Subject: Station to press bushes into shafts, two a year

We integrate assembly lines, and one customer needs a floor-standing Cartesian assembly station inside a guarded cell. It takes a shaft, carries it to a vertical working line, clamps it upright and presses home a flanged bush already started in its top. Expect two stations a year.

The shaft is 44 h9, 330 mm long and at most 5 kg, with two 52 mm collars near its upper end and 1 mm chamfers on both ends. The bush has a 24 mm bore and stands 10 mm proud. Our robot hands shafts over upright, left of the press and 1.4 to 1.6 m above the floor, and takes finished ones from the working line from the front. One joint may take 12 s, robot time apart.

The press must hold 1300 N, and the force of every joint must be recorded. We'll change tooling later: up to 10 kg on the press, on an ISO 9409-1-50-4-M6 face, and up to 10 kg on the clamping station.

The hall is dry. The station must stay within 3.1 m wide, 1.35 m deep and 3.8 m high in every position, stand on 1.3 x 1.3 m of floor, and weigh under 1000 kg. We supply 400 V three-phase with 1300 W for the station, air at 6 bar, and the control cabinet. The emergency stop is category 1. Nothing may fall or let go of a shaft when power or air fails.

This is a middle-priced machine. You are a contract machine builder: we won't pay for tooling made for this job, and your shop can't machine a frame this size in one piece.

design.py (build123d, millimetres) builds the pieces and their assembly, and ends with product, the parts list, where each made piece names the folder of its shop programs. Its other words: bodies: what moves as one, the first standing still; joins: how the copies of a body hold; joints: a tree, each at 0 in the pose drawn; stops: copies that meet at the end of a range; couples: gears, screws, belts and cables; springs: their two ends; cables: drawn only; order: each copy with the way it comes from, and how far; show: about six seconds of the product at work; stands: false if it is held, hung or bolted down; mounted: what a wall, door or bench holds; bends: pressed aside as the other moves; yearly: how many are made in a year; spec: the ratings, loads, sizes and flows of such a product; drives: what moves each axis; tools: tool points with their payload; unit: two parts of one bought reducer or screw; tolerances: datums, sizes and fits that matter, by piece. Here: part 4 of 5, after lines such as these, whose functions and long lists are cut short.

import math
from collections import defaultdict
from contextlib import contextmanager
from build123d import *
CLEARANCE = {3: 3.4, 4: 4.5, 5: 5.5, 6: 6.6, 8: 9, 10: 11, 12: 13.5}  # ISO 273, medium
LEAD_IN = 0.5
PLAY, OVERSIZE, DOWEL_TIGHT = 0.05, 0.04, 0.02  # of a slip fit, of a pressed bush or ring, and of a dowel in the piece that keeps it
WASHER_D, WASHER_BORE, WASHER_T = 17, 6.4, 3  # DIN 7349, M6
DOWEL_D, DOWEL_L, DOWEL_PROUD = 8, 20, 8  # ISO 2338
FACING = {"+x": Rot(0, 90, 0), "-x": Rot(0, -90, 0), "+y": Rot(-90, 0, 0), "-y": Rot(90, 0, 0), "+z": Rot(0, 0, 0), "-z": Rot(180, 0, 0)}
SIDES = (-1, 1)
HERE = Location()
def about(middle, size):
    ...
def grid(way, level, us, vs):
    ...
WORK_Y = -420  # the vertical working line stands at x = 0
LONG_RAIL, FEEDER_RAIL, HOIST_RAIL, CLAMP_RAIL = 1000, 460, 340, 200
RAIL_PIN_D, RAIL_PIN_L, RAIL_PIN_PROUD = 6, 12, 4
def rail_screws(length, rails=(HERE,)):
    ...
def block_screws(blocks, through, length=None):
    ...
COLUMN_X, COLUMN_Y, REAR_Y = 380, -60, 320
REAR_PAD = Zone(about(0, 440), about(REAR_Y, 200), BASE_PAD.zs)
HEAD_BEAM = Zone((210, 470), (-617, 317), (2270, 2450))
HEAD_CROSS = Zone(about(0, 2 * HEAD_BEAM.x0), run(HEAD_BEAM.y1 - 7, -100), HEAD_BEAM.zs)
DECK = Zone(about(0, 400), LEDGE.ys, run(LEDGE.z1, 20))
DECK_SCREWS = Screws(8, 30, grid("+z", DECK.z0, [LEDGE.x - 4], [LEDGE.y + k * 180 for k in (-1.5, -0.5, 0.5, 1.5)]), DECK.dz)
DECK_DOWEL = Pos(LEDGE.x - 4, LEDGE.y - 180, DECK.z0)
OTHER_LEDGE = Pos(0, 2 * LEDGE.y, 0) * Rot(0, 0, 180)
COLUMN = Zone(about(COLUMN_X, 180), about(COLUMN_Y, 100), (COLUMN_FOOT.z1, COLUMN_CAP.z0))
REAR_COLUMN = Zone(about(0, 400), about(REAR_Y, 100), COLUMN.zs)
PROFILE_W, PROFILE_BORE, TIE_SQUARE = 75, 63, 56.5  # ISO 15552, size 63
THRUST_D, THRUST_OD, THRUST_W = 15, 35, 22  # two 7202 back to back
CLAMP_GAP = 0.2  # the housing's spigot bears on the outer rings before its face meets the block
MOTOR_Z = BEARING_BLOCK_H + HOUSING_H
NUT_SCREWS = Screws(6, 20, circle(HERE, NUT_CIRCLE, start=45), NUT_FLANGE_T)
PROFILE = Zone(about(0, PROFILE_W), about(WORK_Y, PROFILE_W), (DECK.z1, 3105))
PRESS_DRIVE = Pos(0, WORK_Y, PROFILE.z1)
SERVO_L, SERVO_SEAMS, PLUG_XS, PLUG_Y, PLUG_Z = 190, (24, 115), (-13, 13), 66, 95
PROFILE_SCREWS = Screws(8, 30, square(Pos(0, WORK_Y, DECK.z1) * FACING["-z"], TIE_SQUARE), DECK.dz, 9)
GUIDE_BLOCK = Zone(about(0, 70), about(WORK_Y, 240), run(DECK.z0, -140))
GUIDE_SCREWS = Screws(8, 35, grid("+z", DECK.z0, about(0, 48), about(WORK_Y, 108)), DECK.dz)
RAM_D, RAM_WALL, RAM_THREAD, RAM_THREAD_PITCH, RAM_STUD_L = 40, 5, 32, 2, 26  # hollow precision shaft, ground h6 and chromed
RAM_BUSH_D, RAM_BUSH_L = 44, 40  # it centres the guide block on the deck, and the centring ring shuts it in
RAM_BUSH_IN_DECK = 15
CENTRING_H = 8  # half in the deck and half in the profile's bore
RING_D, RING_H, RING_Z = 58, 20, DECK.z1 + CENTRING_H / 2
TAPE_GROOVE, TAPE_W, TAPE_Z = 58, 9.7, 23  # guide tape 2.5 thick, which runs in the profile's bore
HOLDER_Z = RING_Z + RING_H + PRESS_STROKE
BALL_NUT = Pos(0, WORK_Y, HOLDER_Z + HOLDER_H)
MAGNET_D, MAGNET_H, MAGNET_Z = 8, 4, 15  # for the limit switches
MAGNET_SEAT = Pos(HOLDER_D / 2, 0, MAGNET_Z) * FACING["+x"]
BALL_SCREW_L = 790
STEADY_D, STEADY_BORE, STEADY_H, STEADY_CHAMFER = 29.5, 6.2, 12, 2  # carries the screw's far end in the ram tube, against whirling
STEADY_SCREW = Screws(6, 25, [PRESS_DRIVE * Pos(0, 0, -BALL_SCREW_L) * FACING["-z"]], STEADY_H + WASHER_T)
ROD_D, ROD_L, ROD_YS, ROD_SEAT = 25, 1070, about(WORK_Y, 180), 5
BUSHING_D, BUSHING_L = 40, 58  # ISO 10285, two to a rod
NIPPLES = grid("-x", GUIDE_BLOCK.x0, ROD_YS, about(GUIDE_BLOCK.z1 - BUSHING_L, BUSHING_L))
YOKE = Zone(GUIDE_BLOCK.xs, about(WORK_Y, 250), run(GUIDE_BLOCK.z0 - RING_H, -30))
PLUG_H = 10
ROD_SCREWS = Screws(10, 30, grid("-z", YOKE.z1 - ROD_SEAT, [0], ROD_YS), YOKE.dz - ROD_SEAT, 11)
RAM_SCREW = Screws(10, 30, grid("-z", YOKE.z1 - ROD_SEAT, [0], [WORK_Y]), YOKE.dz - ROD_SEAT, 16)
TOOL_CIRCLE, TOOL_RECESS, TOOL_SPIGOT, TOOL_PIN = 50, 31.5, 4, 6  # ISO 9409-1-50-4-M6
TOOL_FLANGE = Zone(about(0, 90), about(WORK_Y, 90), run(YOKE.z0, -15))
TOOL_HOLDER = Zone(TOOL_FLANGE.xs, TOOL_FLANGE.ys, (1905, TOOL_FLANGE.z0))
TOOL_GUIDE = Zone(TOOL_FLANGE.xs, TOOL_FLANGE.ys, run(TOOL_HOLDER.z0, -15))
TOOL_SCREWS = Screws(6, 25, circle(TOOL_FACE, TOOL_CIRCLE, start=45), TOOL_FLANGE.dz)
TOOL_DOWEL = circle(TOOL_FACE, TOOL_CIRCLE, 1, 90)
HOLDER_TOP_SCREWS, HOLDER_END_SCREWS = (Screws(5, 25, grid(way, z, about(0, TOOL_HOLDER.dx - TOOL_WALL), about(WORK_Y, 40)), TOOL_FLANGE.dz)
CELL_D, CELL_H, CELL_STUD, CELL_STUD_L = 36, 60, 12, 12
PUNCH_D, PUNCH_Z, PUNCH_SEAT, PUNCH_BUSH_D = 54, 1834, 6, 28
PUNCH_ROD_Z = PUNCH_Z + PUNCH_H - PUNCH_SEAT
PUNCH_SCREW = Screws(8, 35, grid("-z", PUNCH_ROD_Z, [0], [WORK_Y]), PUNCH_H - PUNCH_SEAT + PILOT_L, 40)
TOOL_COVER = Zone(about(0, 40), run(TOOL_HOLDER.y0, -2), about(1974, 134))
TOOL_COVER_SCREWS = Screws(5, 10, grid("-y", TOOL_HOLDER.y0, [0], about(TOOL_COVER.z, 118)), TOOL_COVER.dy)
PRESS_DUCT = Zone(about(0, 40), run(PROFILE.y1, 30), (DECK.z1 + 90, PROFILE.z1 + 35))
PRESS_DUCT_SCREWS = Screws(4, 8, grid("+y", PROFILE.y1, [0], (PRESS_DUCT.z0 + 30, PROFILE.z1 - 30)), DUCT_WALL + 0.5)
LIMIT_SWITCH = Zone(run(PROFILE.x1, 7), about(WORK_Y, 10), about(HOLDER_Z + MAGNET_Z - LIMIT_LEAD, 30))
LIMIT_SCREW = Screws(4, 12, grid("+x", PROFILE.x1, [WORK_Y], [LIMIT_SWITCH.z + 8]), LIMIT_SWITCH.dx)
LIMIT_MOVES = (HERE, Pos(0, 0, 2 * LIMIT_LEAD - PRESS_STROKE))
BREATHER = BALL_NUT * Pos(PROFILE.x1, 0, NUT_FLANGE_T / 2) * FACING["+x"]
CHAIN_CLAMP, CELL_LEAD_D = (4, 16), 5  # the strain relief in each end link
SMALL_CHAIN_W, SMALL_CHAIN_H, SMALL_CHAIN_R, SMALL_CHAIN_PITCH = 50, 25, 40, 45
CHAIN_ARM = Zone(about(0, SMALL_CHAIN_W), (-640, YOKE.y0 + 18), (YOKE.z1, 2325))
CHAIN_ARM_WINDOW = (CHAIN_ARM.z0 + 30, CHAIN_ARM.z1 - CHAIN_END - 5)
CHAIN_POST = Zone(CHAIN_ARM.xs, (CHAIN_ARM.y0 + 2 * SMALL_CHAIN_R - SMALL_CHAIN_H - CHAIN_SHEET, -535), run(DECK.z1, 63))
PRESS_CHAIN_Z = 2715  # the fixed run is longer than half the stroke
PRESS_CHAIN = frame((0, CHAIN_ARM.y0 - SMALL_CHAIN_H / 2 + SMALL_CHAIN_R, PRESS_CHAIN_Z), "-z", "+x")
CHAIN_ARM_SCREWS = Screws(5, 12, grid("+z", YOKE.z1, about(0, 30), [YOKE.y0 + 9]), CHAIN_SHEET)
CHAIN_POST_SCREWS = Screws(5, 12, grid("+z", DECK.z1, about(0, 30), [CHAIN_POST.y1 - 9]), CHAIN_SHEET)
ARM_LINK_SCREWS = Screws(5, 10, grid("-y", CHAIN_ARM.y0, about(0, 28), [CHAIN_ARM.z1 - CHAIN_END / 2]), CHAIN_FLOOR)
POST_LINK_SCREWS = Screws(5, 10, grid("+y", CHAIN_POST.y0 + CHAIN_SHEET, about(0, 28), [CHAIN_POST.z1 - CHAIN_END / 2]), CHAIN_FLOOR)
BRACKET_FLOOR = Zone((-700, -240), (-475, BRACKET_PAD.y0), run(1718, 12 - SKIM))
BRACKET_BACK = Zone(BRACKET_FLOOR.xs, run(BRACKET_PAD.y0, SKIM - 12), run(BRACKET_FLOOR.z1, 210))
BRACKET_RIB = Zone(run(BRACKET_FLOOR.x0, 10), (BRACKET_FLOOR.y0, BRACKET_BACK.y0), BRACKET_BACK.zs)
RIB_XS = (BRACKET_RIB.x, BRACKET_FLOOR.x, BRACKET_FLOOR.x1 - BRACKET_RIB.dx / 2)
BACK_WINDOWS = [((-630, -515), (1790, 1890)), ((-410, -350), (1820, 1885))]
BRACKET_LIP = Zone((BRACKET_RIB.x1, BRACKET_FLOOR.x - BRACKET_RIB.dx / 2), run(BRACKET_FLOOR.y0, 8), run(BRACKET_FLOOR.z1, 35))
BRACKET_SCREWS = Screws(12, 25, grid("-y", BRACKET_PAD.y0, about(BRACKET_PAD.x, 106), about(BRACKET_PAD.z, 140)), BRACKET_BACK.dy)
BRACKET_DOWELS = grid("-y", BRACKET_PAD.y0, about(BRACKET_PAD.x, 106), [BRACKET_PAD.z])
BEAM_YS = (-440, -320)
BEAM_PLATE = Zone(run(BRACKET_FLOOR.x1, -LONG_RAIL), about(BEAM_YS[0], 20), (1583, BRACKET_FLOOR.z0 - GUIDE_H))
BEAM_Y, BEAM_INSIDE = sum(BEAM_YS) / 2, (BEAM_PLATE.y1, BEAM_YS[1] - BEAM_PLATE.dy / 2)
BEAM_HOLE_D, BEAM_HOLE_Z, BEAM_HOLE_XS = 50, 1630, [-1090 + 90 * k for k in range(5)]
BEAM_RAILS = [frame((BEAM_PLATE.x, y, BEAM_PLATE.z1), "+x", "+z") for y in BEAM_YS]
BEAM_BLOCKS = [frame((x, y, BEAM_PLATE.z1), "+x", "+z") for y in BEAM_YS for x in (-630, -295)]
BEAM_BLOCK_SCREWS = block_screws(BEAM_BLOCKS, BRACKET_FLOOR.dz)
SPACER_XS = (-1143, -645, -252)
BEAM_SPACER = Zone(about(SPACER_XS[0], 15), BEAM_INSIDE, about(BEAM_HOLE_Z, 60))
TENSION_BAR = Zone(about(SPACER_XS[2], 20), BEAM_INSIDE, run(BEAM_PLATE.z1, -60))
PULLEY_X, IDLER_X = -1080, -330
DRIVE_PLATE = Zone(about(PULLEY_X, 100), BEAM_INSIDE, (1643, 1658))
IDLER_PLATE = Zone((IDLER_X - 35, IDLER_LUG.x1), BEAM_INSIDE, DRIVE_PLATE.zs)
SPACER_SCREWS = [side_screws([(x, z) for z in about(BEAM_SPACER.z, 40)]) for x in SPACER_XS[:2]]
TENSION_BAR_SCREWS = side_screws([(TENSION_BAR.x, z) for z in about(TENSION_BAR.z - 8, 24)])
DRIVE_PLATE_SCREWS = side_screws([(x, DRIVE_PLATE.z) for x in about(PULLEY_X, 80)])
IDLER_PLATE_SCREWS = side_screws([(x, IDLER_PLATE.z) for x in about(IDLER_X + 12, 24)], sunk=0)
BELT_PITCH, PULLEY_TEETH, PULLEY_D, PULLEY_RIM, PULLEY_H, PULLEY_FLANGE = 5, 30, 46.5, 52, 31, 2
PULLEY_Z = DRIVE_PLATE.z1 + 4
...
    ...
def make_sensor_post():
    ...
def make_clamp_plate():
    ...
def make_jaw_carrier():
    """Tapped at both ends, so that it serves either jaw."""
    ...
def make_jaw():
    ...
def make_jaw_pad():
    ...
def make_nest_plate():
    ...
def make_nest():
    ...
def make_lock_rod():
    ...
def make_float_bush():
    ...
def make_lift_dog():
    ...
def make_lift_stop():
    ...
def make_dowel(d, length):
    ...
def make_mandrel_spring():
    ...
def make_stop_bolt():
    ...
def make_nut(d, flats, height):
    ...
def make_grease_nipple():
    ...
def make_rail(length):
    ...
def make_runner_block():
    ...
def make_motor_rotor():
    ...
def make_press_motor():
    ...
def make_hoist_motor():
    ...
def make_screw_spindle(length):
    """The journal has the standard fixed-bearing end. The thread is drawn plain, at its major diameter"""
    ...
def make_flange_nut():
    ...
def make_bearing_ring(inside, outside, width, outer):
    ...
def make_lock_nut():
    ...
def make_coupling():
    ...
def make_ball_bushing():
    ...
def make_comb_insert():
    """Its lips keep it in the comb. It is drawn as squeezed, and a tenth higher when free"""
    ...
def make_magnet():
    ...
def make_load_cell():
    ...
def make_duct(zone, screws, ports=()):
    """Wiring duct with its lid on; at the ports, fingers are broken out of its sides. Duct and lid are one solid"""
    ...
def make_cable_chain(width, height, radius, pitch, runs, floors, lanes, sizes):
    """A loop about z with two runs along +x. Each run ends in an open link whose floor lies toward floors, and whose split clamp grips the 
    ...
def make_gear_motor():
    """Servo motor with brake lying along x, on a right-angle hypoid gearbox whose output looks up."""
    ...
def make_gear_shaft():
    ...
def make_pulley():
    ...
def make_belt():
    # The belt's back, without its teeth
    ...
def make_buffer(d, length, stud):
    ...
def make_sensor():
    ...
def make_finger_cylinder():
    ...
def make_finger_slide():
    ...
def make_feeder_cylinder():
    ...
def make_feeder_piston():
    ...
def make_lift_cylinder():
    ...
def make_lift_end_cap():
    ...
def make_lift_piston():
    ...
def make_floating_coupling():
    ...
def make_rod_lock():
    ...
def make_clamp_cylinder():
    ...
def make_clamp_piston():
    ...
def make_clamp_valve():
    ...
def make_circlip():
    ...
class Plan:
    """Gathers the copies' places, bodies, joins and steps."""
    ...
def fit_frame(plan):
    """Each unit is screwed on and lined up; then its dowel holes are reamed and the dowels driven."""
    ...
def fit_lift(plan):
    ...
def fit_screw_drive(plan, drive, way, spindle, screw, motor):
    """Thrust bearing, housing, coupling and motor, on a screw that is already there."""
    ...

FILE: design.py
def fit_hoist(plan):
    with plan.group("outrigger", "-x", 100):
        arm = plan.put("Outrigger tube", OUTRIGGER.place * Rot(0, 0, OUTRIGGER_ANGLE), "+z")
        plan.weld("Outrigger flange", OUTRIGGER_FLANGE.place, "+x", arm)
        plan.weld("Hoist plate", HOIST_PLATE.place, "-x", arm)
    plan.screw(OUTRIGGER_SCREWS)
    plan.dowel(OUTRIGGER_DOWELS, ["Outrigger pad-1"])
    for name, place in zip(SWITCHES, (HOIST_SENSOR, *HOIST_LIMITS)):
        plan.sensor(name, place, HOIST_PLATE.x1 - place.position.X)
    with plan.group("triangular frame", "-x", 100, "hoist"):
        carriage = plan.put("Hoist carriage", CARRIAGE.place, "+z")
        plan.weld("Nut bracket", NUT_BRACKET.place, "-x", carriage)
        triangles = plan.weld("Triangle", [TRIANGLE.place, TRIANGLE.at(y=2 * HOIST_Y - TRIANGLE.y)], "-x", carriage)
        plan.weld("Tie bar", TIE_BAR.place, "-x", triangles)
        plan.weld("Top bar", [TOP_BAR.at(y=y) for y in HOIST_YS], "+z", triangles, carriage)
        plan.weld("Chain shelf", CHAIN_SHELF.place, "+y", triangles[1:])
        plan.rail_pins(HOIST_PINS, carriage)
        plan.put("Hoist rail", HOIST_RAILS, "+x")
        plan.screw(rail_screws(HOIST_RAIL, HOIST_RAILS))
        plan.put("Runner block", HOIST_BLOCKS[::2], "-z", 100, "frame")
        plan.put("Runner block", HOIST_BLOCKS[1::2], "+z", 220, "frame")
    plan.screw(HOIST_BLOCK_SCREWS)
    plan.put("Lead nut", LEAD_NUT, "-z", 50, "hoist")
    plan.screw(NUT_SCREWS.moved(LEAD_NUT), body="hoist")  # tightened for good once the screw has drawn the nut into line
    with plan.group("screw support", "-x", 150):
        plan.put("Screw support", SCREW_SUPPORT.place, "+z")
        for seat, way in zip(HOIST_BUFFERS, ("+z", "-z")):
            plan.put("Short buffer", seat, way, 20)
    plan.screw(SUPPORT_SCREWS)
    screw = plan.put("Lead screw", HOIST_DRIVE, "-z", LEAD_SCREW_L + 10, "hoist screw")
    fit_screw_drive(plan, HOIST_DRIVE, "-z", "hoist screw", screw, "Hoist motor")

    with plan.group("feeder", "-x", 500, "feeder"):
        plan.rail_pins(FEEDER_PINS, plan.put("Feeder plate", FEEDER_PLATE.place, "+z"))
        plan.put("Feeder rail", FEEDER_RAILS, "-z")
        plan.put("Cylinder foot", CYLINDER_FOOT.place, "-z")
        plan.screw(rail_screws(FEEDER_RAIL, FEEDER_RAILS), CYLINDER_FOOT_SCREWS)
        plan.put("Runner block", FEEDER_BLOCKS[1::2], "-x", 250, "hoist")
        plan.put("Runner block", FEEDER_BLOCKS[::2], "-x", 130, "hoist")
        plan.step(plan.stand("Feeder cylinder", FEEDER_CYLINDER) + plan.stand("Feeder piston", FEEDER_CYLINDER, "hoist"), "-x", 80)
        plan.put("Nose nut", FEEDER_CYLINDER * Pos(0, 0, CYLINDER_FOOT.dx), "+x")
        with plan.group("chain guide", "+y", 60):
            plan.put("Chain guide", CHAIN_GUIDE.place, "+z")
            plan.put("Chain driver", CHAIN_DRIVER.place, "+y")
            plan.screw(CHAIN_DRIVER_SCREWS)
        plan.screw(CHAIN_GUIDE_SCREWS)
    plan.screw(block_screws(FEEDER_BLOCKS, TOP_BAR.dz), body="hoist")
    plan.screw(FEEDER_ROD_SCREW, body="hoist", reach=FEEDER_STROKE)
    plan.put("Tongue", TONGUE.place, "-z", body="feeder")
    plan.screw(TONGUE_SCREWS, body="feeder")
    plan.put("Feeder cable chain", LOWER_CHAIN, "+y", 120, "hoist")
    plan.screw(SHELF_LINK_SCREWS, body="hoist")
    plan.screw(DRIVER_LINK_SCREWS, body="feeder")


def fit_gripper(plan):
    plan.put("Gripper plate", GRIPPER_PLATE.place, "+z")
    plan.put("Mandrel post", MANDREL_SEAT, "-z")
    plan.put("Washer", MANDREL_SEAT * Pos(0, 0, GRIPPER_PLATE.dz), "+z")
    plan.screw(POST_SCREW, turns=True)
    plan.put("Mandrel spring", MANDREL_SEAT * Pos(0, 0, -SPRING_L), "-z")
    mandrel = plan.put("Mandrel", MANDREL_SEAT, "-z", body="mandrel")
    plan.join(plan.put("Spring pin", MANDREL_SEAT * Pos(-CROSS_PIN_L / 2, 0, CROSS_PIN_Z) * FACING["+x"], "+x", body="mandrel"), mandrel, "press")
    for finger, quarter in zip(FINGERS, QUARTERS):
        across = tuple(Plane(quarter).y_dir * -1)
        with plan.group(finger + " unit", "-z", 100):
            plan.put("Gripper arm", quarter * GRIPPER_ARM.place, "+z")
            plan.step(plan.stand("Finger cylinder", quarter * MINI) + plan.stand("Finger slide", quarter * MINI, finger), across, 40)
            plan.screw(MINI_SCREWS.moved(quarter))
            plan.put("Finger", quarter * FINGER.place, across, body=finger)
            plan.screw(FINGER_SCREWS.moved(quarter), body=finger)
    plan.screw(ARM_SCREWS.moved(*QUARTERS))


def fit_transfer(plan):
    with plan.group("ribbed bracket", "-y", 100):
        floor = plan.put("Bracket floor", BRACKET_FLOOR.place, "+z")
        back = plan.weld("Bracket back", BRACKET_BACK.place, "+z", floor)
        ribs = plan.weld("Bracket rib", [BRACKET_RIB.at(x=x) for x in RIB_XS], "+z", floor, back, travel=250)
        plan.weld("Bracket lip", [BRACKET_LIP.place, BRACKET_LIP.at(x=2 * BRACKET_FLOOR.x - BRACKET_LIP.x)], "-y", floor, ribs[1:2])
        plan.put("Chain block", CHAIN_BLOCK.place, "-x")
        plan.put("Beam stop", BEAM_STOP.place, "-z")
        plan.put("Chain cheek", CHAIN_CHEEK.place, "-y")
        plan.screw(CHAIN_BLOCK_SCREWS, BEAM_STOP_SCREWS, CHAIN_CHEEK_SCREWS)
    plan.screw_singly(BRACKET_SCREWS, (0, -100, 200))
    plan.dowel(BRACKET_DOWELS, ["Bracket pad-1"])

    cross_screws = (*SPACER_SCREWS, TENSION_BAR_SCREWS, DRIVE_PLATE_SCREWS, IDLER_PLATE_SCREWS)
    with plan.group("beam", "-z", 150, "beam"):
        plan.put("Beam plate", BEAM_PLATE.place, "+z")
        plan.put("Beam spacer", [BEAM_SPACER.at(x=x) for x in SPACER_XS[:2]], "+y")
        plan.put("Tension bar", TENSION_BAR.place, "+y")
        with plan.group("belt drive", "+y", 60):
            plan.put("Drive plate", DRIVE_PLATE.place, "+z")
            plan.step(plan.stand("Transfer motor", GEARBOX) + plan.stand("Transfer motor shaft", GEARBOX, "pulley"), "-z", 70)
            plan.screw(GEARBOX_SCREWS)
            plan.put("Drive pulley", Pos(PULLEY_X, BEAM_Y, PULLEY_Z), "+z", body="pulley")
            plan.put("End washer", Pos(PULLEY_X, BEAM_Y, PULLEY_Z + PULLEY_H), "+z", body="pulley")
            plan.screw(PULLEY_SCREW, body="pulley", turns=True)
        with plan.group("tensioner", "+y", 60):
            plan.put("Idler plate", IDLER_PLATE.place, "+z")
            plan.put("Idler axle", Pos(IDLER_X, BEAM_Y, IDLER_PLATE.z1 - AXLE_SPIGOT), "+z")
            seat = Pos(IDLER_X, BEAM_Y, IDLER_BEARING_Z)
            with plan.group("idler", "+z", 60, "idler"):
                roller = plan.put("Idler roller", Pos(IDLER_X, BEAM_Y, PULLEY_Z), "+z")
                plan.step(plan.join(plan.stand("Idler bearing outer ring", seat), roller, "press") + plan.stand("Idler bearing inner ring", seat, "beam"), "+z", 40)
                plan.join(plan.put("Circlip", seat * Pos(0, 0, IDLER_W), "+z"), roller, "snap")  # closed with pliers on its way in
            plan.put("Washer", seat * Pos(0, 0, IDLER_W), "+z")
            plan.screw(AXLE_SCREW, turns=True)
        plan.screw(*[front for front, rear in cross_screws], TENSION_SCREW)
        plan.steps.append({"put": plan.stand("Belt", Pos((PULLEY_X + IDLER_X) / 2, BEAM_Y, BELT_Z)), "in_place": "wound"})  # laid over the slack idler
        plan.put("Belt anchor", BELT_ANCHOR.place, "+z", body="frame")
        plan.put("Belt clamp", BELT_CLAMP.place, "+y", body="frame")
        plan.screw(BELT_CLAMP_SCREWS, body="frame")
        plan.put("Beam plate", BEAM_PLATE.at(y=BEAM_YS[1]), "+y")
        plan.screw(*[rear for front, rear in cross_screws])
        plan.put("Long rail", BEAM_RAILS, "+z")
        plan.screw(rail_screws(LONG_RAIL, BEAM_RAILS))
        plan.put("Runner block", BEAM_BLOCKS[::2], "-x", 700, "frame")
        plan.put("Runner block", BEAM_BLOCKS[1::2], "+x", 120, "frame")
        plan.put("Stop dog", [DOG.place, END_DOG * DOG.place], "-y")
        plan.put("Switch flag", FLAG.place, "-y")
        plan.put("Limit flag", [move * LIMIT_FLAG.place for move in LIMIT_FLAG_MOVES], "-y")
        plan.put("Chain tray", CHAIN_TRAY.place, "+y")
        plan.put("Gripper distributor", DISTRIBUTOR.place, "+y")
        plan.screw(DOG_SCREWS.moved(HERE, END_DOG), FLAG_SCREWS, LIMIT_FLAG_SCREWS.moved(*LIMIT_FLAG_MOVES), TRAY_SCREWS, DISTRIBUTOR_SCREWS)
        for move, way in ((HERE, "+x"), (END_DOG, "-x")):
            plan.put("Buffer", move * BUFFER_SEAT * FACING[way] * Pos(0, 0, DOG.dx / 2), way, 20)
        with plan.group("gripper", "-z", 100):
            fit_gripper(plan)
        plan.screw(GRIPPER_SCREWS)
    plan.screw(BEAM_BLOCK_SCREWS, ANCHOR_SCREWS, reach=BRACKET_BACK.dz)
    for name, place in zip(SWITCHES, (BEAM_SENSOR, *BEAM_LIMITS)):
        plan.sensor(name, place, place.position.Y - BEAM_STOP.y0)
    plan.put("Transfer cable chain", UPPER_CHAIN, "-x", 500)
    plan.screw(BLOCK_LINK_SCREWS)
    plan.screw(TRAY_LINK_SCREWS, body="beam")
    plan.put("Comb insert", INSERT.place, "+z")
    plan.put("Cable comb", CABLE_CLAMP.place, "+z")
    plan.screw(CABLE_CLAMP_SCREWS)


def fit_press(plan):
    line = Pos(0, WORK_Y, 0)
    deck = plan.put("Deck", DECK.place, "+z", 200)
    ring = plan.join(plan.put("Centring ring", line * Pos(0, 0, RING_Z - CENTRING_H), "+z"), deck, "glue")
    plan.put("Press profile", PROFILE.place, "+z")
    plan.screw_singly(DECK_SCREWS.moved(OTHER_LEDGE, HERE))
    plan.dowel([OTHER_LEDGE * DECK_DOWEL, DECK_DOWEL], ["Ledge-1", "Ledge-2"])
    plan.screw(PROFILE_SCREWS, reach=400)
    with plan.group("guide block", "-z", 100):
        block = plan.put("Guide block", GUIDE_BLOCK.place, "+z")
        for depth in (2 * BUSHING_L, BUSHING_L):
            plan.put("Ball bushing", grid("+z", GUIDE_BLOCK.z1 - CLAMP_GAP - depth, [0], ROD_YS), "+z", depth + 10)  # a push fit; the deck shuts them in
        plan.put("Grease nipple", NIPPLES, "-x", 20)
        plan.join(plan.put("Ram bush", line * Pos(0, 0, DECK.z0 + RAM_BUSH_IN_DECK - RAM_BUSH_L), "+z"), block, "press")
    plan.screw(GUIDE_SCREWS, reach=PROFILE.dz + 40)
    plan.put("Press duct", PRESS_DUCT.place, "+y")
    plan.screw(PRESS_DUCT_SCREWS)
    plan.join(plan.put("Buffer ring", line * Pos(0, 0, RING_Z), "+z", PROFILE.dz + 10), ring, "glue")
    with plan.group("ram", "+z", 1000, "ram"):
        holder = plan.put("Nut holder", line * Pos(0, 0, HOLDER_Z), "+z")
        plan.join(plan.put("Magnet", line * Pos(0, 0, HOLDER_Z) * MAGNET_SEAT * Pos(0, 0, -MAGNET_H - LEAD_IN), "+x", 20), holder, "glue")
        plan.steps.append({"put": plan.stand("Guide tape", line * Pos(0, 0, HOLDER_Z + TAPE_Z)), "in_place": "wound"})  # the gap between its ends is left out
        screw = plan.stand("Ball screw", PRESS_DRIVE, "press screw")
        plan.step(screw + plan.stand("Ball nut", BALL_NUT), "+z", BALL_SCREW_L)
        plan.screw(NUT_SCREWS.moved(BALL_NUT))
        plan.put("Steady bush", STEADY_SCREW.seats, "-z", body="press screw")
        plan.put("Washer", STEADY_SCREW.seats[0] * Pos(0, 0, STEADY_H), "-z", body="press screw")
        plan.screw(STEADY_SCREW, body="press screw", turns=True)
        plan.put("Ram tube", line * Pos(0, 0, YOKE.z1 + PLUG_H), "-z", 700)
        plan.put("Ram plug", line * Pos(0, 0, YOKE.z1), "-z")
    fit_screw_drive(plan, PRESS_DRIVE, "+z", "press screw", screw, "Press motor")
    with plan.group("yoke", "-z", 100, "ram"):
        yoke = plan.put("Yoke", YOKE.place, "+z")
        plan.join(plan.put("Buffer ring", line * Pos(0, 0, YOKE.z1), "+z"), yoke, "glue")
        plan.dowel(TOOL_DOWEL, yoke, TOOL_PIN)
        plan.put("Chain arm", CHAIN_ARM.place, "+z")
        plan.screw(CHAIN_ARM_SCREWS)
    plan.screw(RAM_SCREW, body="ram")
    plan.put("Guide rod", grid("+z", YOKE.z1 - ROD_SEAT, [0], ROD_YS), "+z", 250, "ram")
    plan.screw(ROD_SCREWS, body="ram")
    with plan.group("tool holder", "-z", 60, "ram"):
        plan.put("Tool holder", TOOL_HOLDER.place, "+z")
        plan.put("Tool flange", TOOL_FLANGE.place, "+z")
        plan.screw(HOLDER_TOP_SCREWS)
    plan.screw(TOOL_SCREWS, body="ram", reach=TOOL_HOLDER.dz)
    plan.put("Load cell", line * Pos(0, 0, TOOL_FLANGE.z0 - CELL_H), "-z", 230, "ram")
    plan.put("Punch rod", line * Pos(0, 0, PUNCH_ROD_Z), "-z", 170, "ram")
    with plan.group("tool guide", "-z", 60, "ram"):
        guide = plan.put("Tool guide", TOOL_GUIDE.place, "+z")
        plan.join(plan.put("Punch bush", line * Pos(0, 0, TOOL_GUIDE.z0), "-z"), guide, "press")
    plan.screw(HOLDER_END_SCREWS, body="ram")
    plan.put("Punch", line * Pos(0, 0, PUNCH_Z), "-z", body="ram")
    plan.screw(PUNCH_SCREW, body="ram", turns=True)
    plan.put("Tool cover", TOOL_COVER.place, "-y", body="ram")
    plan.screw(TOOL_COVER_SCREWS, body="ram")
    with plan.group("press chain", "+z", 200):
        plan.put("Chain post", CHAIN_POST.place, "+z")
        plan.put("Press cable chain", PRESS_CHAIN, "+z", 150)
        plan.screw(POST_LINK_SCREWS)
    plan.screw(CHAIN_POST_SCREWS)
    plan.screw(ARM_LINK_SCREWS, body="ram")
    plan.put("Breather", BREATHER, "+x")
    plan.put("Limit switch", [move * LIMIT_SWITCH.place for move in LIMIT_MOVES], "+x")
    plan.screw(LIMIT_SCREW.moved(*LIMIT_MOVES))


def fit_panels(plan):
    plan.put("Panel", [move * PANEL.place for move in PANEL_MOVES], "-y")
    plan.screw(PANEL_SCREWS.moved(*PANEL_MOVES))
    plan.put("Arm bracket", ARM_BRACKET.place, "-y")
    plan.screw(ARM_BRACKET_SCREWS)
    with plan.group("side arm", "-y", 60):
        arm = plan.weld("Side arm", SIDE_ARM.place, "-y", plan.put("Arm plate", ARM_PLATE.place, "+z"))
        plan.join(plan.put("Arm plug", SIDE_ARM.at(x=SIDE_ARM.x1) * FACING["+x"], "+x"), arm, "press")  # its ribs are drawn squeezed flat
    plan.screw(ARM_PLATE_SCREWS)
    for name, zone, way, screws in (("Junction box", JUNCTION_BOX, "+y", JUNCTION_SCREWS), ("Rear duct", REAR_DUCT, "+y", REAR_DUCT_SCREWS), ("Valve plate", VALVE_PLATE, "+y", VALVE_PLATE_SCREWS),
                                    ("Valve terminal", VALVE_TERMINAL, "-y", TERMINAL_SCREWS), ("Input module", INPUT_MODULE, "-y", MODULE_SCREWS),
                                    ("Output module", OUTPUT_MODULE, "-y", OUTPUT_SCREWS), ("Air service unit", SERVICE_UNIT, "+y", SERVICE_SCREWS)):
        plan.put(name, zone.place, way)
        plan.screw(screws)
    for grips, way, body in ((DECK_GRIPS, "+z", "frame"), (COLUMN_GRIPS, "+x", "frame"), ([HOIST_GRIP], "+x", "frame"), ([FEEDER_GRIP], "+y", "frame"), ([LIFT_GRIP], "-y", "lift")):
        plan.put("Cable grip", grips, way, body=body)
        plan.screw(GRIP_SCREWS.moved(*grips), body=body)
    plan.put("Earth lug", EARTH_SCREW.seats, "+y")
    plan.screw(EARTH_SCREW)


JAWS = ("left jaw", "right jaw")
SWITCHES = ("Home switch", "Overtravel switch", "Overtravel switch")
FINGERS = ("right finger", "rear finger", "left finger", "front finger")
PLAN = Plan()
for fit in (fit_frame, fit_lift, fit_transfer, fit_hoist, fit_press, fit_panels):
    fit(PLAN)


def copies(name, piece):
    return [place * piece for place in PLAN.places[name]]


# ---------------------------------------------------------------- cables and hoses

POWER, SIGNAL, GREY, HOSE, EARTH = "black rubber", "black plastic", "grey plastic", "dark grey plastic", "green plastic"
BEND = 5  # bend radius in diameters, where there is room
LOW_PORT, MIDDLE_PORT, HIGH_PORT = DUCT_PORTS
OUTLET_Y = VALVE_TERMINAL.y0 + 20
SIDE_X, SIDE_LANES = REAR_COLUMN.x1 + 14, [REAR_Y + lane for lane in (23, 14, 6, -1, -8, -15, -22)]
DECK_LEVEL = DECK.z1 + 14


def cable(d, finish, *stations):
    """A cable through its corners (x, y, z) or (x, y, z, radius). A body's name holds for the corners after it."""
    body, corners, through = "frame", [], []
    for station in stations:
        if isinstance(station, str):
            body = station
        elif not corners or Vector(station[:3]) != corners[-1][1]:
            corners.append((body, Vector(station[:3]), station[3] if station[3:] else BEND * d))
    legs = [after[1] - before[1] for before, after in zip(corners, corners[1:])]
    rooms = [leg.length * (0.95 if k in (0, len(legs) - 1) else 0.5) for k, leg in enumerate(legs)]
    marks = [(*corners[0][:2], legs[0])]
    for k, (body, corner, radius) in enumerate(corners[1:-1]):
        reach = min(radius * math.tan(math.radians(legs[k].get_angle(legs[k + 1]) / 2)), *rooms[k:k + 2])
        marks += [(body, corner - legs[k].normalized() * reach, legs[k]), (body, corner + legs[k + 1].normalized() * reach, legs[k + 1])]
    for body, point, leg in (*marks, (*corners[-1][:2], legs[-1])):
        if not through or (point - Vector(through[-1][1])).length > 0.5:
            through.append([body, [round(v, 1) for v in point], [round(v, 3) for v in leg.normalized()]])
    return {"d": d, "finish": finish, "through": through}


def from_box(x, y, z):
    """Out of the junction box and up the rear duct."""
    return (x, y, JUNCTION_BOX.z1), (x, y, z)


def from_valves(k, y):
    """Out of the valve terminal's outlet k, counted from the top, and over the valve plate toward the duct's middle port."""
    x, z = VALVE_TERMINAL.x0 - 30 - 9 * k, VALVE_TERMINAL.z1 - 35 - 20 * k
    return (VALVE_TERMINAL.x0, OUTLET_Y, z), (x, OUTLET_Y, z), (x, OUTLET_Y, MIDDLE_PORT - 8), (x, y, MIDDLE_PORT - 8)


def from_valves_down(k, z):
    """Out of the valve terminal's outlet k, counted from the bottom, and down beside the rear column."""
    y, outlet = SIDE_LANES[k], VALVE_TERMINAL.z0 + 35 + 20 * k
    return (VALVE_TERMINAL.x0, OUTLET_Y, outlet), (SIDE_X, y, outlet), (SIDE_X, y, z)


def from_inputs(k, z):
    """Out of the input module's socket k, and along the valve plate to the height z."""
    y, socket = INPUT_MODULE.y0 - 30 - 8 * (k % 2), INPUT_MODULE.z + (100, 60, -100, -60)[k]
    return (INPUT_MODULE.x, INPUT_MODULE.y0, socket), (INPUT_MODULE.x, y, socket), (INPUT_MODULE.x, y, z)

def from_inputs_down(k, z):
    y, level = SIDE_LANES[7 - k], VALVE_PLATE.z0 - 10 * k
    return (*from_inputs(k, level), (SIDE_X, y, level), (SIDE_X, y, z))


def from_outputs_down(z):
    x, y, level = OUTPUT_MODULE.x, OUTPUT_MODULE.y0 - 30, VALVE_PLATE.z0 - 40
    return (x, OUTPUT_MODULE.y0, OUTPUT_MODULE.z), (x, y, OUTPUT_MODULE.z), (x, y, level), (SIDE_X, SIDE_LANES[6], level), (SIDE_X, SIDE_LANES[6], z)


def over_head(lane, x):
    """Up the rear duct, round the column's flange, over the head and down to the deck at x."""
    y, back, top, floor = REAR_DUCT.y1 - 9, REAR_PAD.y1 + 15, HEAD_BEAM.z1 + 15, DECK_LEVEL
    return (*from_box(lane, y, REAR_DUCT.z1 + 20), (lane, back, REAR_DUCT.z1 + 100), (lane, back, top), (lane, HEAD_CROSS.y0 - 60, top), (x, DECK.y1 + 20, floor))


def to_press_motor(lane, x):
    y, plug, wide = PRESS_DUCT.y + 3, WORK_Y + PLUG_Y, math.copysign(100, x)
    return (*over_head(lane, wide), (wide, y, DECK_LEVEL), (x, y, DECK_LEVEL), (x, y, PRESS_DUCT.z1 + 20), (x, plug, PRESS_DUCT.z1 + 100), (x, plug, PROFILE.z1 + MOTOR_Z + PLUG_Z))


def to_limit_switch(lane, move, y):
    x, z = LIMIT_SWITCH.x, LIMIT_SWITCH.z + move.position.Z
    return (*over_head(lane, lane), (x, y + 40, DECK_LEVEL), (x, y, min(z, PRESS_DUCT.z0)), (x, y, z), (x, LIMIT_SWITCH.y1, z))


def to_load_cell(lane):
    (front, rear), floor, top = about(PRESS_CHAIN.position.Y, 2 * SMALL_CHAIN_R), DECK_LEVEL, PRESS_CHAIN_Z + SMALL_CHAIN_R
    x, z, window = TOOL_HOLDER.x0 - 12, TOOL_FLANGE.z0 - CELL_H / 2, CHAIN_ARM_WINDOW[0] + 8
    return (*over_head(lane, lane), (lane, CHAIN_POST.y1, floor), (0, CHAIN_POST.y1, floor), (0, rear, floor), (0, rear, top, SMALL_CHAIN_R), (0, front, top, SMALL_CHAIN_R),
            "ram", (0, front, window), (0, rear - 30, window), (YOKE.x0 - 8, YOKE.y0 - 20, window), (x, TOOL_HOLDER.y0, z), (x, WORK_Y, z), (-CELL_D / 2, WORK_Y, z))


def through_upper_chain(k, y):
    """From the duct's high port through the bracket's windows, the comb and the chain, in lane k."""
    x, lane, bend = BACK_WINDOWS[0][0][1] - 35 - 12 * k, UPPER_CHAIN_Y + CABLE_LANES[k], UPPER_CHAIN_X - CHAIN_R
    low, high = about(UPPER_CHAIN_Z, 2 * CHAIN_R)
    return (REAR_COLUMN.x0 - 30 - 5 * k, y, HIGH_PORT), (x, COLUMN.y1 + 30, high), (x, lane, high), (bend, lane, high, CHAIN_R), (bend, lane, low, CHAIN_R), "beam"


def to_transfer_motor(k, y):
    x, z, end = BEAM_HOLE_XS[4] - 5 + 11 * k, UPPER_CHAIN_Z - CHAIN_R, BEAM_Y + 10 - 20 * k
    return (*from_box(20 + 10 * k, y, HIGH_PORT), *through_upper_chain(k, y), (x, UPPER_CHAIN_Y + CABLE_LANES[k], z), (x, end, z), (PULLEY_X + GEARMOTOR_L - GEARBOX_W / 2, end, z))


def to_beam_stop(k, sensor):
    """Through the bracket's windows and over its lip to a switch in the beam stop."""
    (x, y, z), window, level, lane = (sensor * SENSOR_END).position, BACK_WINDOWS[0][0][1] - 20, HIGH_PORT - 9, REAR_DUCT.y + 5 * (k - 1)
    return (*from_box(8, lane, level), (window, lane, level), (window, CHAIN_BLOCK.y1, level), (x, CHAIN_BLOCK.y1, level), (x, y - 20, BRACKET_LIP.z1 + 10), (x, y - 20, z), (x, y, z))


def to_distributor(k, y):
    z = DISTRIBUTOR.z + 8 * (k - 3)
    return (*through_upper_chain(k, y), (BEAM_HOLE_XS[4] + 30, UPPER_CHAIN_Y + CABLE_LANES[k], UPPER_CHAIN_Z - CHAIN_R), (DISTRIBUTOR.x0 - 45, DISTRIBUTOR.y, z), (DISTRIBUTOR.x0, DISTRIBUTOR.y, z))


def to_fingers(drop):
    """Four ways from the distributor, under the gripper's arms, to the sides of the finger cylinders."""
    ring, (left, right), rear = GRIPPER_ARM.z1 - 28 - drop, about(GRIPPER_X, 140), WORK_Y + 70
    detours = ([(left - 30, rear, ring), (right, rear, ring), (right, WORK_Y - 40, ring)], [(left - 15, rear + 10, ring), (GRIPPER_X + 40, rear + 10, ring)], [], [(left, rear - 30, ring), (left, WORK_Y - 60, ring)])
    for quarter, detour, lane in zip(QUARTERS, detours, (8, 24, -24, -8)):
        x, port = DISTRIBUTOR.x + lane - drop, Pos(MINI.position.X + 14 - drop, 0, MINI.position.Z + 14 - drop)
        ends = [tuple((quarter * port * Pos(0, y, 0)).position) for y in (-40, FINGER.y1)]
        yield "beam", (x, DISTRIBUTOR.y, DISTRIBUTOR.z0), (x, DISTRIBUTOR.y, (detour + ends)[0][2]), *detour, *ends


def to_feeder(k, y, x, d=FEEDER_CAP + 2 * SMALL_THROTTLE_L):
    """From the duct's middle port, by the grip on the left column, a bight for the hoist's stroke and the chain, under the feeder plate to the cylinder's diameter d at x."""
    lane, bend, (low, high) = LOWER_CHAIN_Y + FEEDER_LANES[k], LOWER_CHAIN_X - CHAIN_R, about(LOWER_CHAIN_Z, 2 * CHAIN_R)
    z, turn, alley, rail_end, side = FEEDER_Z + 7 * k - 2, CHAIN_GUIDE.x1 + 70, FEEDER_PLATE.y1 - 18, FEEDER_PLATE.x0 + 85, HOIST_Y + 48
    way = [(rail_end, side, z), (x, side, z)] if x > rail_end else []
    grip = [(along, COLUMN.y1 + GRIP_H / 2, FEEDER_GRIP.position.Z + FEEDER_LANES[k]) for along in (-COLUMN.x0 - 50, -COLUMN.x1 - 50)]
    return ((REAR_COLUMN.x0 - 30, y, MIDDLE_PORT - 8), *grip, (CARRIAGE.x1 + 90, lane, low - 70, 60), "hoist", (CHAIN_SHELF.x1 + 50, lane, low, 60),
            (bend, lane, low, CHAIN_R), (bend, lane, high, CHAIN_R), "feeder", (CHAIN_GUIDE.x1, lane, high), (turn, lane, z), (turn, alley, z), (rail_end, alley, z), *way,
            (max(x, rail_end), HOIST_Y + d / 2, FEEDER_Z))


def to_hoist(k):
    """From the duct's low port across the left column's front."""
    y, z = REAR_DUCT.y - 12, LOW_PORT + 8 * (k - 2)
    return (*from_box(20 + 8 * k, y, z), (-COLUMN.x0 + 14, y, z), (-COLUMN.x0 + 14, COLUMN.y0 - 14, z), (-COLUMN.x1 - 40, COLUMN.y0 - 14, z))


def to_hoist_switch(k, sensor):
    """On under the outrigger to a switch in the hoist plate."""
    way, (x, y, z) = to_hoist(k), (sensor * SENSOR_END).position
    return (*way, (x + 10 * k + 30, y, way[-1][2]), (x + 10 * k + 30, y, z), (x, y, z))


def to_lift(k, z):
    """From the bight beside the rear column up through the grip on the lift carriage, in lane k."""
    x, y = LIFT_GRIP.position.X + 12 * (k - 1), SENSOR_BOX.y
    return (SIDE_X, REAR_COLUMN.y0 - 20, BIGHT_Z), (x, y, BIGHT_Z, 60), "lift", (x, y, LIFT_PLATE.z0 - 10), (x, y, z)


def to_lift_cylinder(level, port):
    """Along under the shelf at level, and down the cylinder's right side to a port."""
    (_, y, z), x, behind = port, PROFILE_W / 2 + 25, LIFT_Y + 22
    return (SIDE_X, LIFT_PLATE.y0, level), (x, behind + 80, level), (x, behind, level), (x, behind, z), (x, y, z), port


def throttle(cap):
    return THROTTLE_D / 2, LIFT_Y - (PROFILE_W + THROTTLE_L) / 2, cap.position.Z + THROTTLE_Z


def from_sensor_box(k, z):
    """Out of the sensor box's port k, and down beside the right cheek."""
    x = CHEEK.x1 + 10 + 8 * k
    return "lift", (x, SENSOR_BOX.y, SENSOR_BOX.z0), (x, SENSOR_BOX.y, z)


def to_clamp_cylinder(side, x, *way):
    """Over the clamp plate onto a clamp cylinder."""
    y, z = CLAMP_PLATE.y0 - COMPACT_W / 2, CLAMP_PLATE.z1 + 20
    return (*way, (side * x, CLAMP_PLATE.y1 + 30, z), (side * x, y, z), (side * x, y, COMPACT_Z + COMPACT_W / 2))


def to_clamp_port(side, cylinder, k):
    """From the clamp valve up through the floor, over the clamp plate and into a clamp cylinder's port k."""
    port, z, top = (cylinder * COMPACT_PORTS[k]).position, CLAMP_VALVE.z - 12 * k, CLAMP_PLATE.z1 + 28
    outlet, x = side * 12, side * (HOSE_HOLE_X + 5 * k - 2.5)
    return ("lift", (outlet, CLAMP_VALVE.y0, z), (outlet, HOSE_HOLE_Y, z), (x, HOSE_HOLE_Y, CLAMP_VALVE.z1 - 10), (x, HOSE_HOLE_Y, top),
            (port.X, port.Y - 15, top), (port.X, port.Y - 15, port.Z, 15), tuple(port + (0, COMPACT_PORT_L, 0)))


HOIST_BOX_Z = SCREW_SUPPORT.z0 - MOTOR_Z - sum(TERMINAL_BOX_Z) / 2
UNDER_SHELF, OVER_SHELF, BIGHT_Z = SHELF.z0 - LIFT_HEAD_L / 2, SHELF.z1 + 15, SHELF.z0 - 130
FEEDER_NOSE_X = CARRIAGE.x0 - FEEDER_REACH
SENSOR_END = Pos(0, 0, SENSOR_L)
PART_LEAD = (PART_SENSOR * SENSOR_END).position
EARTH_LEAD = (EARTH_SCREW.seats[0] * Pos(EARTH_LUG_L, 0, EARTH_BARREL / 2)).position

CABLES = [
    # Press: motor with brake, encoder, two limit switches, load cell
    cable(9, POWER, *to_press_motor(10, PLUG_XS[0])),
    cable(8, SIGNAL, *to_press_motor(24, PLUG_XS[1])),
    cable(4, SIGNAL, *to_limit_switch(54, LIMIT_MOVES[0], PROFILE.y1 + 10)),
    cable(4, SIGNAL, *to_limit_switch(62, LIMIT_MOVES[1], PROFILE.y1)),
    cable(CELL_LEAD_D, SIGNAL, *to_load_cell(72)),
    # Transfer: motor with brake, encoder, home switch, two limit switches
    cable(8, POWER, *to_transfer_motor(0, REAR_DUCT.y - 16)),
    cable(7, SIGNAL, *to_transfer_motor(1, REAR_DUCT.y - 7)),
    *[cable(4, SIGNAL, *to_beam_stop(k, sensor)) for k, sensor in enumerate((BEAM_SENSOR, *BEAM_LIMITS))],
    # Gripper: two hoses and the sensors' trunk to the distributor; from there a twin hose and a sensor lead to each cylinder
    *[cable(6, HOSE, *from_valves(k, y), (70, y, MIDDLE_PORT - 8), (70, y, HIGH_PORT), *to_distributor(k + 2, y)) for k, y in enumerate((REAR_DUCT.y + 1, REAR_DUCT.y + 8))],
    cable(6, SIGNAL, *from_inputs(0, MIDDLE_PORT + 8), *[(x, REAR_DUCT.y + 15, z) for x, z in ((INPUT_MODULE.x, MIDDLE_PORT + 8), (70, MIDDLE_PORT + 8), (70, HIGH_PORT))], *to_distributor(4, REAR_DUCT.y + 15)),
    *[cable(4, HOSE, *way) for way in to_fingers(0)],
    *[cable(3, SIGNAL, *way) for way in to_fingers(5)],
    # Hoist: motor with brake, encoder, home switch, two limit switches
    cable(8, GREY, *to_hoist(0), (HOIST_X, HOIST_Y + 100, HOIST_BOX_Z), *[(HOIST_X - TERMINAL_BOX_R + 15, y, HOIST_BOX_Z) for y in (HOIST_Y + 100, HOIST_Y + 25)]),
    cable(6, GREY, *to_hoist(1), *[(x, HOIST_Y - HOIST_MOTOR_D / 2 - 2, HOIST_BOX_Z) for x in (HOIST_X + 120, HOIST_X + 22)]),
    *[cable(4, GREY, *to_hoist_switch(k, sensor)) for k, sensor in enumerate((HOIST_LIMITS[0], HOIST_SENSOR, HOIST_LIMITS[1]), 2)],
    # Feeder: two hoses and the sensors' lead
    cable(6, HOSE, *from_valves(2, REAR_DUCT.y - 6), *to_feeder(0, REAR_DUCT.y - 6, FEEDER_NOSE_X - FEEDER_CAP_L / 2)),
    cable(6, HOSE, *from_valves(3, REAR_DUCT.y - 13), *to_feeder(1, REAR_DUCT.y - 13, FEEDER_NOSE_X - FEEDER_L + FEEDER_CAP_L / 2)),
    cable(4, SIGNAL, *from_inputs(1, MIDDLE_PORT), (INPUT_MODULE.x, REAR_DUCT.y - 18, MIDDLE_PORT), *to_feeder(2, REAR_DUCT.y - 18, FEEDER_NOSE_X - FEEDER_L / 2, FEEDER_BARREL)),
    # Lift: two hoses and the sensors' lead to the cylinder, one hose to the rod lock
    cable(8, HOSE, *from_valves_down(0, UNDER_SHELF - 20), *to_lift_cylinder(UNDER_SHELF - 20, throttle(LIFT_CAP))),
    cable(8, HOSE, *from_valves_down(1, UNDER_SHELF), *to_lift_cylinder(UNDER_SHELF, throttle(LIFT_CYLINDER))),
    cable(4, SIGNAL, *from_inputs_down(3, UNDER_SHELF - 10), *to_lift_cylinder(UNDER_SHELF - 10, (PROFILE_W / 2 - 1, LIFT_Y + 22, RAIL_PAD.z0))),
    cable(6, HOSE, *from_valves_down(3, OVER_SHELF), (SIDE_X, LIFT_Y + 170, OVER_SHELF), (LOCK_X, LIFT_Y + 80, OVER_SHELF), (LOCK_X, ROD_LOCK.y1, OVER_SHELF)),
    # Fixture: supply hose, the clamp valve's lead and the sensors' trunk hang in a bight for the lift's stroke
    cable(6, HOSE, *from_valves_down(2, BIGHT_Z), *to_lift(0, CLAMP_VALVE.z + 20), *[(x, y, CLAMP_VALVE.z + 20) for x, y in ((FIXTURE_X, 0), (FIXTURE_X, CLAMP_VALVE.y + 8), (CLAMP_VALVE.x1, CLAMP_VALVE.y + 8))]),
    cable(4, SIGNAL, *from_outputs_down(BIGHT_Z), *to_lift(1, CLAMP_VALVE.z), *[(x, y, CLAMP_VALVE.z) for x, y in ((FIXTURE_X, 0), (FIXTURE_X, CLAMP_VALVE.y - 8), (CLAMP_VALVE.x1, CLAMP_VALVE.y - 8))]),
    cable(7, SIGNAL, *from_inputs_down(2, BIGHT_Z), *to_lift(2, SENSOR_BOX.z), (SENSOR_BOX.x1, SENSOR_BOX.y, SENSOR_BOX.z)),
    cable(4, SIGNAL, *from_sensor_box(2, TOP_PLATE.z0 - 12), (TOP_NECK / 2 + 10, PART_LEAD.Y - 25, TOP_PLATE.z0 - 12), tuple(PART_LEAD - (0, 25, 0)), tuple(PART_LEAD)),
    *[cable(4, SIGNAL, *from_sensor_box(k, CLAMP_PLATE.z1 + 20), *to_clamp_cylinder(side, 20, (CHEEK.x1 + 10 + 8 * k, CLAMP_PLATE.y1 + 30, CLAMP_PLATE.z1 + 20))) for k, side in enumerate(SIDES)],
    *[cable(4, HOSE, *to_clamp_port(side, place, k)) for side, place in zip(SIDES, COMPACTS) for k in range(2)],
    # Protective earth, 6 mm2, from the junction box to the frame
    cable(5, EARTH, (JUNCTION_BOX.x0, JUNCTION_BOX.y0 + 25, JUNCTION_BOX.z), (JUNCTION_BOX.x0 - 25, JUNCTION_BOX.y0 + 25, JUNCTION_BOX.z), tuple(EARTH_LEAD + (20, 0, 0)), tuple(EARTH_LEAD)),
    # Valve plate: bus and supply, the links to the input and output modules, the dump valve's lead, the air feed
    cable(8, SIGNAL, *from_box(60, REAR_DUCT.y - 8, LOW_PORT), (VALVE_TERMINAL.x - 120, REAR_DUCT.y - 8, LOW_PORT), (VALVE_TERMINAL.x, OUTLET_Y, LOW_PORT), (VALVE_TERMINAL.x, OUTLET_Y, VALVE_TERMINAL.z0 + LUG_L)),
    cable(6, SIGNAL, (VALVE_TERMINAL.x1, INPUT_MODULE.y, INPUT_MODULE.z), (INPUT_MODULE.x0, INPUT_MODULE.y, INPUT_MODULE.z)),
    cable(6, SIGNAL, (INPUT_MODULE.x1, INPUT_MODULE.y, INPUT_MODULE.z), (OUTPUT_MODULE.x0, INPUT_MODULE.y, INPUT_MODULE.z)),
    cable(5, SIGNAL, *from_box(70, REAR_DUCT.y + 8, LOW_PORT), (SERVICE_UNIT.x, REAR_DUCT.y + 8, LOW_PORT), (SERVICE_UNIT.x, REAR_DUCT.y + 8, SERVICE_UNIT.z0 + LUG_L)),
    cable(10, HOSE, *[(SERVICE_UNIT.x, SERVICE_UNIT.y1 - 6, z) for z in (SERVICE_UNIT.z1 - LUG_L, VALVE_PLATE.z1 + 70)], *[(VALVE_TERMINAL.x, OUTLET_Y, z) for z in (VALVE_PLATE.z1 + 70, VALVE_TERMINAL.z1 - LUG_L)]),
]

if __name__ == "__main__":
    assembly = Compound(children=[
        *copies("Base beam", make_base_beam()),  # Base beam
        *copies("Base cross beam", make_base_cross_beam()),  # Base cross beam
        *copies("Rear cross beam", make_rear_cross_beam()),  # Rear cross beam
        *copies("Base cap", make_base_cap()),  # Base cap
        *copies("Foot tab", make_foot_tab()),  # Foot tab
        *copies("Foot rib", make_foot_rib()),  # Foot rib
        *copies("Base pad", make_base_pad()),  # Base pad
        *copies("Rear pad", make_rear_pad()),  # Rear pad
        *copies("Dowel 8x20", make_dowel(DOWEL_D, DOWEL_L)),  # Dowel 8x20
        *copies("Left column", make_left_column()),  # Left column
        *copies("Right column", make_right_column()),  # Right column
        *copies("Column foot", make_column_foot()),  # Column foot
        *copies("Column cap", make_column_cap()),  # Column cap
        *copies("Gusset", make_gusset()),  # Gusset
        *copies("Bracket pad", make_bracket_pad()),  # Bracket pad
        *copies("Outrigger pad", make_outrigger_pad()),  # Outrigger pad
        *copies("Panel pad", make_panel_pad()),  # Panel pad
        *copies("Arm pad", make_arm_pad()),  # Arm pad
        *copies("Rear column", make_rear_column()),  # Rear column
        *copies("Rear flange", make_rear_flange()),  # Rear flange
        *copies("Rail pad", make_rail_pad()),  # Rail pad
        *copies("Shelf pad", make_shelf_pad()),  # Shelf pad
        *copies("Stop pad", make_stop_pad()),  # Stop pad
        *copies("Rear rib", make_rear_rib()),  # Rear rib
        *copies("Head cross beam", make_head_cross_beam()),  # Head cross beam
        *copies("Left head beam", make_left_head_beam()),  # Left head beam
        *copies("Right head beam", make_right_head_beam()),  # Right head beam
        *copies("Ledge", make_ledge()),  # Ledge
        *copies("Head front plate", make_head_front()),  # Head front plate
        *copies("Head cap", make_head_cap()),  # Head cap
        *copies("Head pad", make_head_pad()),  # Head pad
        *copies("Dowel 6x12", make_dowel(RAIL_PIN_D, RAIL_PIN_L)),  # Dowel 6x12
        *copies("Long rail", make_rail(LONG_RAIL)),  # Long rail
        *copies("Runner block", make_runner_block()),  # Runner block
        *copies("Shelf", make_shelf()),  # Shelf
        *copies("Shelf flange", make_shelf_flange()),  # Shelf flange
        *copies("Shelf rib", make_shelf_rib()),  # Shelf rib
        *copies("Buffer", make_buffer(BUFFER_D, BUFFER_L, BUFFER_STUD_L)),  # Buffer
        *copies("Anvil post", make_anvil_post()),  # Anvil post
        *copies("Rod lock", make_rod_lock()),  # Rod lock
        *copies("Lock rod", make_lock_rod()),  # Lock rod
        *copies("Float bush", make_float_bush()),  # Float bush
        *copies("Lift stop", make_lift_stop()),  # Lift stop
        *copies("Lift carriage", make_lift_carriage()),  # Lift carriage
        *copies("Lift web", make_lift_web()),  # Lift web
        *copies("Fixture cheek", make_fixture_cheek()),  # Fixture cheek
        *copies("Fixture bridge", make_fixture_bridge()),  # Fixture bridge
        *copies("Fixture stay", make_fixture_stay()),  # Fixture stay
        *copies("Fixture floor", make_fixture_floor()),  # Fixture floor
        *copies("Clamp valve", make_clamp_valve()),  # Clamp valve
        *copies("Nest plate", make_nest_plate()),  # Nest plate
        *copies("Nest", make_nest()),  # Nest
        *copies("Clamp plate", make_clamp_plate()),  # Clamp plate
        *copies("Clamp rail", make_rail(CLAMP_RAIL)),  # Clamp rail
        *copies("Clamp cylinder", make_clamp_cylinder()),  # Clamp cylinder
        *copies("Clamp piston", make_clamp_piston()),  # Clamp piston
        *copies("Jaw carrier", make_jaw_carrier()),  # Jaw carrier
        *copies("Jaw", make_jaw()),  # Jaw
        *copies("Jaw pad", make_jaw_pad()),  # Jaw pad
        *copies("Top plate", make_top_plate()),  # Top plate
        *copies("Sensor post", make_sensor_post()),  # Sensor post
        *copies("Part sensor", make_sensor()),  # Part sensor
        *copies("Sensor nut", make_nut(SENSOR_D, SENSOR_NUT_FLATS, SENSOR_NUT_H)),  # Sensor nut
        *copies("Sensor box", flat_bar(SENSOR_BOX, clear=[SENSOR_BOX_SCREWS])),  # Sensor box
        *copies("Lift dog", make_lift_dog()),  # Lift dog
        *copies("Stop nut", make_nut(STOP_BOLT_D, STOP_FLATS, STOP_NUT_H)),  # Stop nut
        *copies("Stop bolt", make_stop_bolt()),  # Stop bolt
        *copies("Lift cylinder", make_lift_cylinder()),  # Lift cylinder
        *copies("Lift cylinder end cap", make_lift_end_cap()),  # Lift cylinder end cap
        *copies("Lift piston", make_lift_piston()),  # Lift piston
        *copies("Rod nut", make_nut(LIFT_THREAD, ROD_NUT_FLATS, ROD_NUT_H)),  # Rod nut
        *copies("Floating coupling", make_floating_coupling()),  # Floating coupling
        *copies("Bracket floor", make_bracket_floor()),  # Bracket floor
        *copies("Bracket back", make_bracket_back()),  # Bracket back
        *copies("Bracket rib", make_bracket_rib()),  # Bracket rib
        *copies("Bracket lip", make_bracket_lip()),  # Bracket lip
        *copies("Chain block", make_chain_block()),  # Chain block
        *copies("Chain cheek", make_chain_cheek()),  # Chain cheek
        *copies("Beam stop", make_beam_stop()),  # Beam stop
        *copies("Beam plate", make_beam_plate()),  # Beam plate
        *copies("Beam spacer", make_beam_spacer()),  # Beam spacer
        *copies("Tension bar", make_tension_bar()),  # Tension bar
        *copies("Drive plate", make_drive_plate()),  # Drive plate
        *copies("Transfer motor", make_gear_motor()),  # Transfer motor
        *copies("Transfer motor shaft", make_gear_shaft()),  # Transfer motor shaft
        *copies("Drive pulley", make_pulley()),  # Drive pulley
        *copies("End washer", sleeve(END_WASHER_D, CLEARANCE[6], END_WASHER_T)),  # End washer
        *copies("Washer", sleeve(WASHER_D, WASHER_BORE, WASHER_T)),  # Washer
        *copies("Idler plate", make_idler_plate()),  # Idler plate
        *copies("Idler axle", make_idler_axle()),  # Idler axle
        *copies("Idler roller", make_idler_roller()),  # Idler roller
        *copies("Idler bearing outer ring", make_bearing_ring(IDLER_BORE, IDLER_OD, IDLER_W, outer=True)),  # Idler bearing outer ring
        *copies("Idler bearing inner ring", make_bearing_ring(IDLER_BORE, IDLER_OD, IDLER_W, outer=False)),  # Idler bearing inner ring
        *copies("Circlip", make_circlip()),  # Circlip
        *copies("Belt", make_belt()),  # Belt
        *copies("Belt anchor", make_belt_anchor()),  # Belt anchor
        *copies("Belt clamp", make_belt_clamp()),  # Belt clamp
        *copies("Stop dog", make_stop_dog()),  # Stop dog
        *copies("Switch flag", make_switch_flag()),  # Switch flag
        *copies("Limit flag", make_limit_flag()),  # Limit flag
        *copies("Chain tray", make_chain_tray()),  # Chain tray
        *copies("Gripper distributor", flat_bar(DISTRIBUTOR, clear=[DISTRIBUTOR_SCREWS])),  # Gripper distributor
        *copies("Gripper plate", make_gripper_plate()),  # Gripper plate
        *copies("Mandrel post", make_mandrel_post()),  # Mandrel post
        *copies("Mandrel spring", make_mandrel_spring()),  # Mandrel spring
        *copies("Mandrel", make_mandrel()),  # Mandrel
        *copies("Spring pin", sleeve(CROSS_PIN_D + OVERSIZE, CROSS_PIN_D - 1.6, CROSS_PIN_L)),  # Spring pin
        *copies("Gripper arm", make_gripper_arm()),  # Gripper arm
        *copies("Finger cylinder", make_finger_cylinder()),  # Finger cylinder
        *copies("Finger slide", make_finger_slide()),  # Finger slide
        *copies("Finger", make_finger()),  # Finger
        *copies("Home switch", make_sensor()),  # Home switch
        *copies("Overtravel switch", make_sensor()),  # Overtravel switch
        *copies("Transfer cable chain", make_cable_chain(CHAIN_W, CHAIN_H, CHAIN_R, CHAIN_PITCH, UPPER_CHAIN_RUNS, (-1, -1), CABLE_LANES, CABLE_SIZES)),  # Transfer cable chain
        *copies("Comb insert", make_comb_insert()),  # Comb insert
        *copies("Cable comb", make_cable_comb()),  # Cable comb
        *copies("Outrigger tube", make_outrigger_tube()),  # Outrigger tube
        *copies("Outrigger flange", make_outrigger_flange()),  # Outrigger flange
        *copies("Hoist plate", make_hoist_plate()),  # Hoist plate
        *copies("Hoist carriage", make_hoist_carriage()),  # Hoist carriage
        *copies("Nut bracket", make_nut_bracket()),  # Nut bracket
        *copies("Triangle", make_triangle()),  # Triangle
        *copies("Tie bar", make_tie_bar()),  # Tie bar
        *copies("Top bar", make_top_bar()),  # Top bar
        *copies("Chain shelf", make_chain_shelf()),  # Chain shelf
        *copies("Hoist rail", make_rail(HOIST_RAIL)),  # Hoist rail
        *copies("Lead nut", make_flange_nut()),  # Lead nut
        *copies("Screw support", make_screw_support()),  # Screw support
        *copies("Short buffer", make_buffer(SHORT_BUFFER_D, SHORT_BUFFER_L, SHORT_BUFFER_STUD_L)),  # Short buffer
        *copies("Lead screw", make_screw_spindle(LEAD_SCREW_L)),  # Lead screw
        *copies("Bearing block", make_bearing_block()),  # Bearing block
        *copies("Thrust bearing outer ring", make_bearing_ring(THRUST_D, THRUST_OD, THRUST_W, outer=True)),  # Thrust bearing outer ring
        *copies("Thrust bearing inner ring", make_bearing_ring(THRUST_D, THRUST_OD, THRUST_W, outer=False)),  # Thrust bearing inner ring
        *copies("Lock nut", make_lock_nut()),  # Lock nut
        *copies("Coupling housing", make_coupling_housing()),  # Coupling housing
        *copies("Coupling", make_coupling()),  # Coupling
        *copies("Hoist motor rotor", make_motor_rotor()),  # Hoist motor rotor
        *copies("Hoist motor", make_hoist_motor()),  # Hoist motor
        *copies("Feeder plate", make_feeder_plate()),  # Feeder plate
        *copies("Feeder rail", make_rail(FEEDER_RAIL)),  # Feeder rail
        *copies("Cylinder foot", make_cylinder_foot()),  # Cylinder foot
        *copies("Feeder cylinder", make_feeder_cylinder()),  # Feeder cylinder
        *copies("Feeder piston", make_feeder_piston()),  # Feeder piston
        *copies("Nose nut", make_nut(FEEDER_NOSE, NOSE_NUT_FLATS, NOSE_NUT_H)),  # Nose nut
        *copies("Chain guide", make_chain_guide()),  # Chain guide
        *copies("Chain driver", make_chain_driver()),  # Chain driver
        *copies("Tongue", make_tongue()),  # Tongue
        *copies("Feeder cable chain", make_cable_chain(CHAIN_W, CHAIN_H, CHAIN_R, CHAIN_PITCH, LOWER_CHAIN_RUNS, (-1, -1), FEEDER_LANES, FEEDER_SIZES)),  # Feeder cable chain
        *copies("Deck", make_deck()),  # Deck
        *copies("Centring ring", make_centring_ring()),  # Centring ring
        *copies("Press profile", make_press_profile()),  # Press profile
        *copies("Guide block", make_guide_block()),  # Guide block
        *copies("Ball bushing", make_ball_bushing()),  # Ball bushing
        *copies("Grease nipple", make_grease_nipple()),  # Grease nipple
        *copies("Ram bush", sleeve(RAM_BUSH_D + OVERSIZE, RAM_D + 3 * PLAY, RAM_BUSH_L)),  # Ram bush
        *copies("Press duct", make_duct(PRESS_DUCT, PRESS_DUCT_SCREWS)),  # Press duct

        *copies("Buffer ring", sleeve(RING_D, RAM_D + 2, RING_H)),  # Buffer ring
        *copies("Nut holder", make_nut_holder()),  # Nut holder
        *copies("Guide tape", sleeve(PROFILE_BORE - 2 * PLAY, TAPE_GROOVE, TAPE_W)),  # Guide tape
        *copies("Magnet", make_magnet()),  # Magnet
        *copies("Ball screw", make_screw_spindle(BALL_SCREW_L)),  # Ball screw
        *copies("Ball nut", make_flange_nut()),  # Ball nut
        *copies("Steady bush", make_steady_bush()),  # Steady bush
        *copies("Ram tube", make_ram_tube()),  # Ram tube
        *copies("Ram plug", make_ram_plug()),  # Ram plug
        *copies("Press motor rotor", make_motor_rotor()),  # Press motor rotor
        *copies("Press motor", make_press_motor()),  # Press motor
        *copies("Yoke", make_yoke()),  # Yoke
        *copies("Dowel 6x20", make_dowel(TOOL_PIN, DOWEL_L)),  # Dowel 6x20
        *copies("Chain arm", make_chain_arm()),  # Chain arm
        *copies("Guide rod", make_guide_rod()),  # Guide rod
        *copies("Tool holder", make_tool_holder()),  # Tool holder
        *copies("Tool flange", make_tool_flange()),  # Tool flange
        *copies("Load cell", make_load_cell()),  # Load cell
        *copies("Punch rod", make_punch_rod()),  # Punch rod
        *copies("Tool guide", make_tool_guide()),  # Tool guide
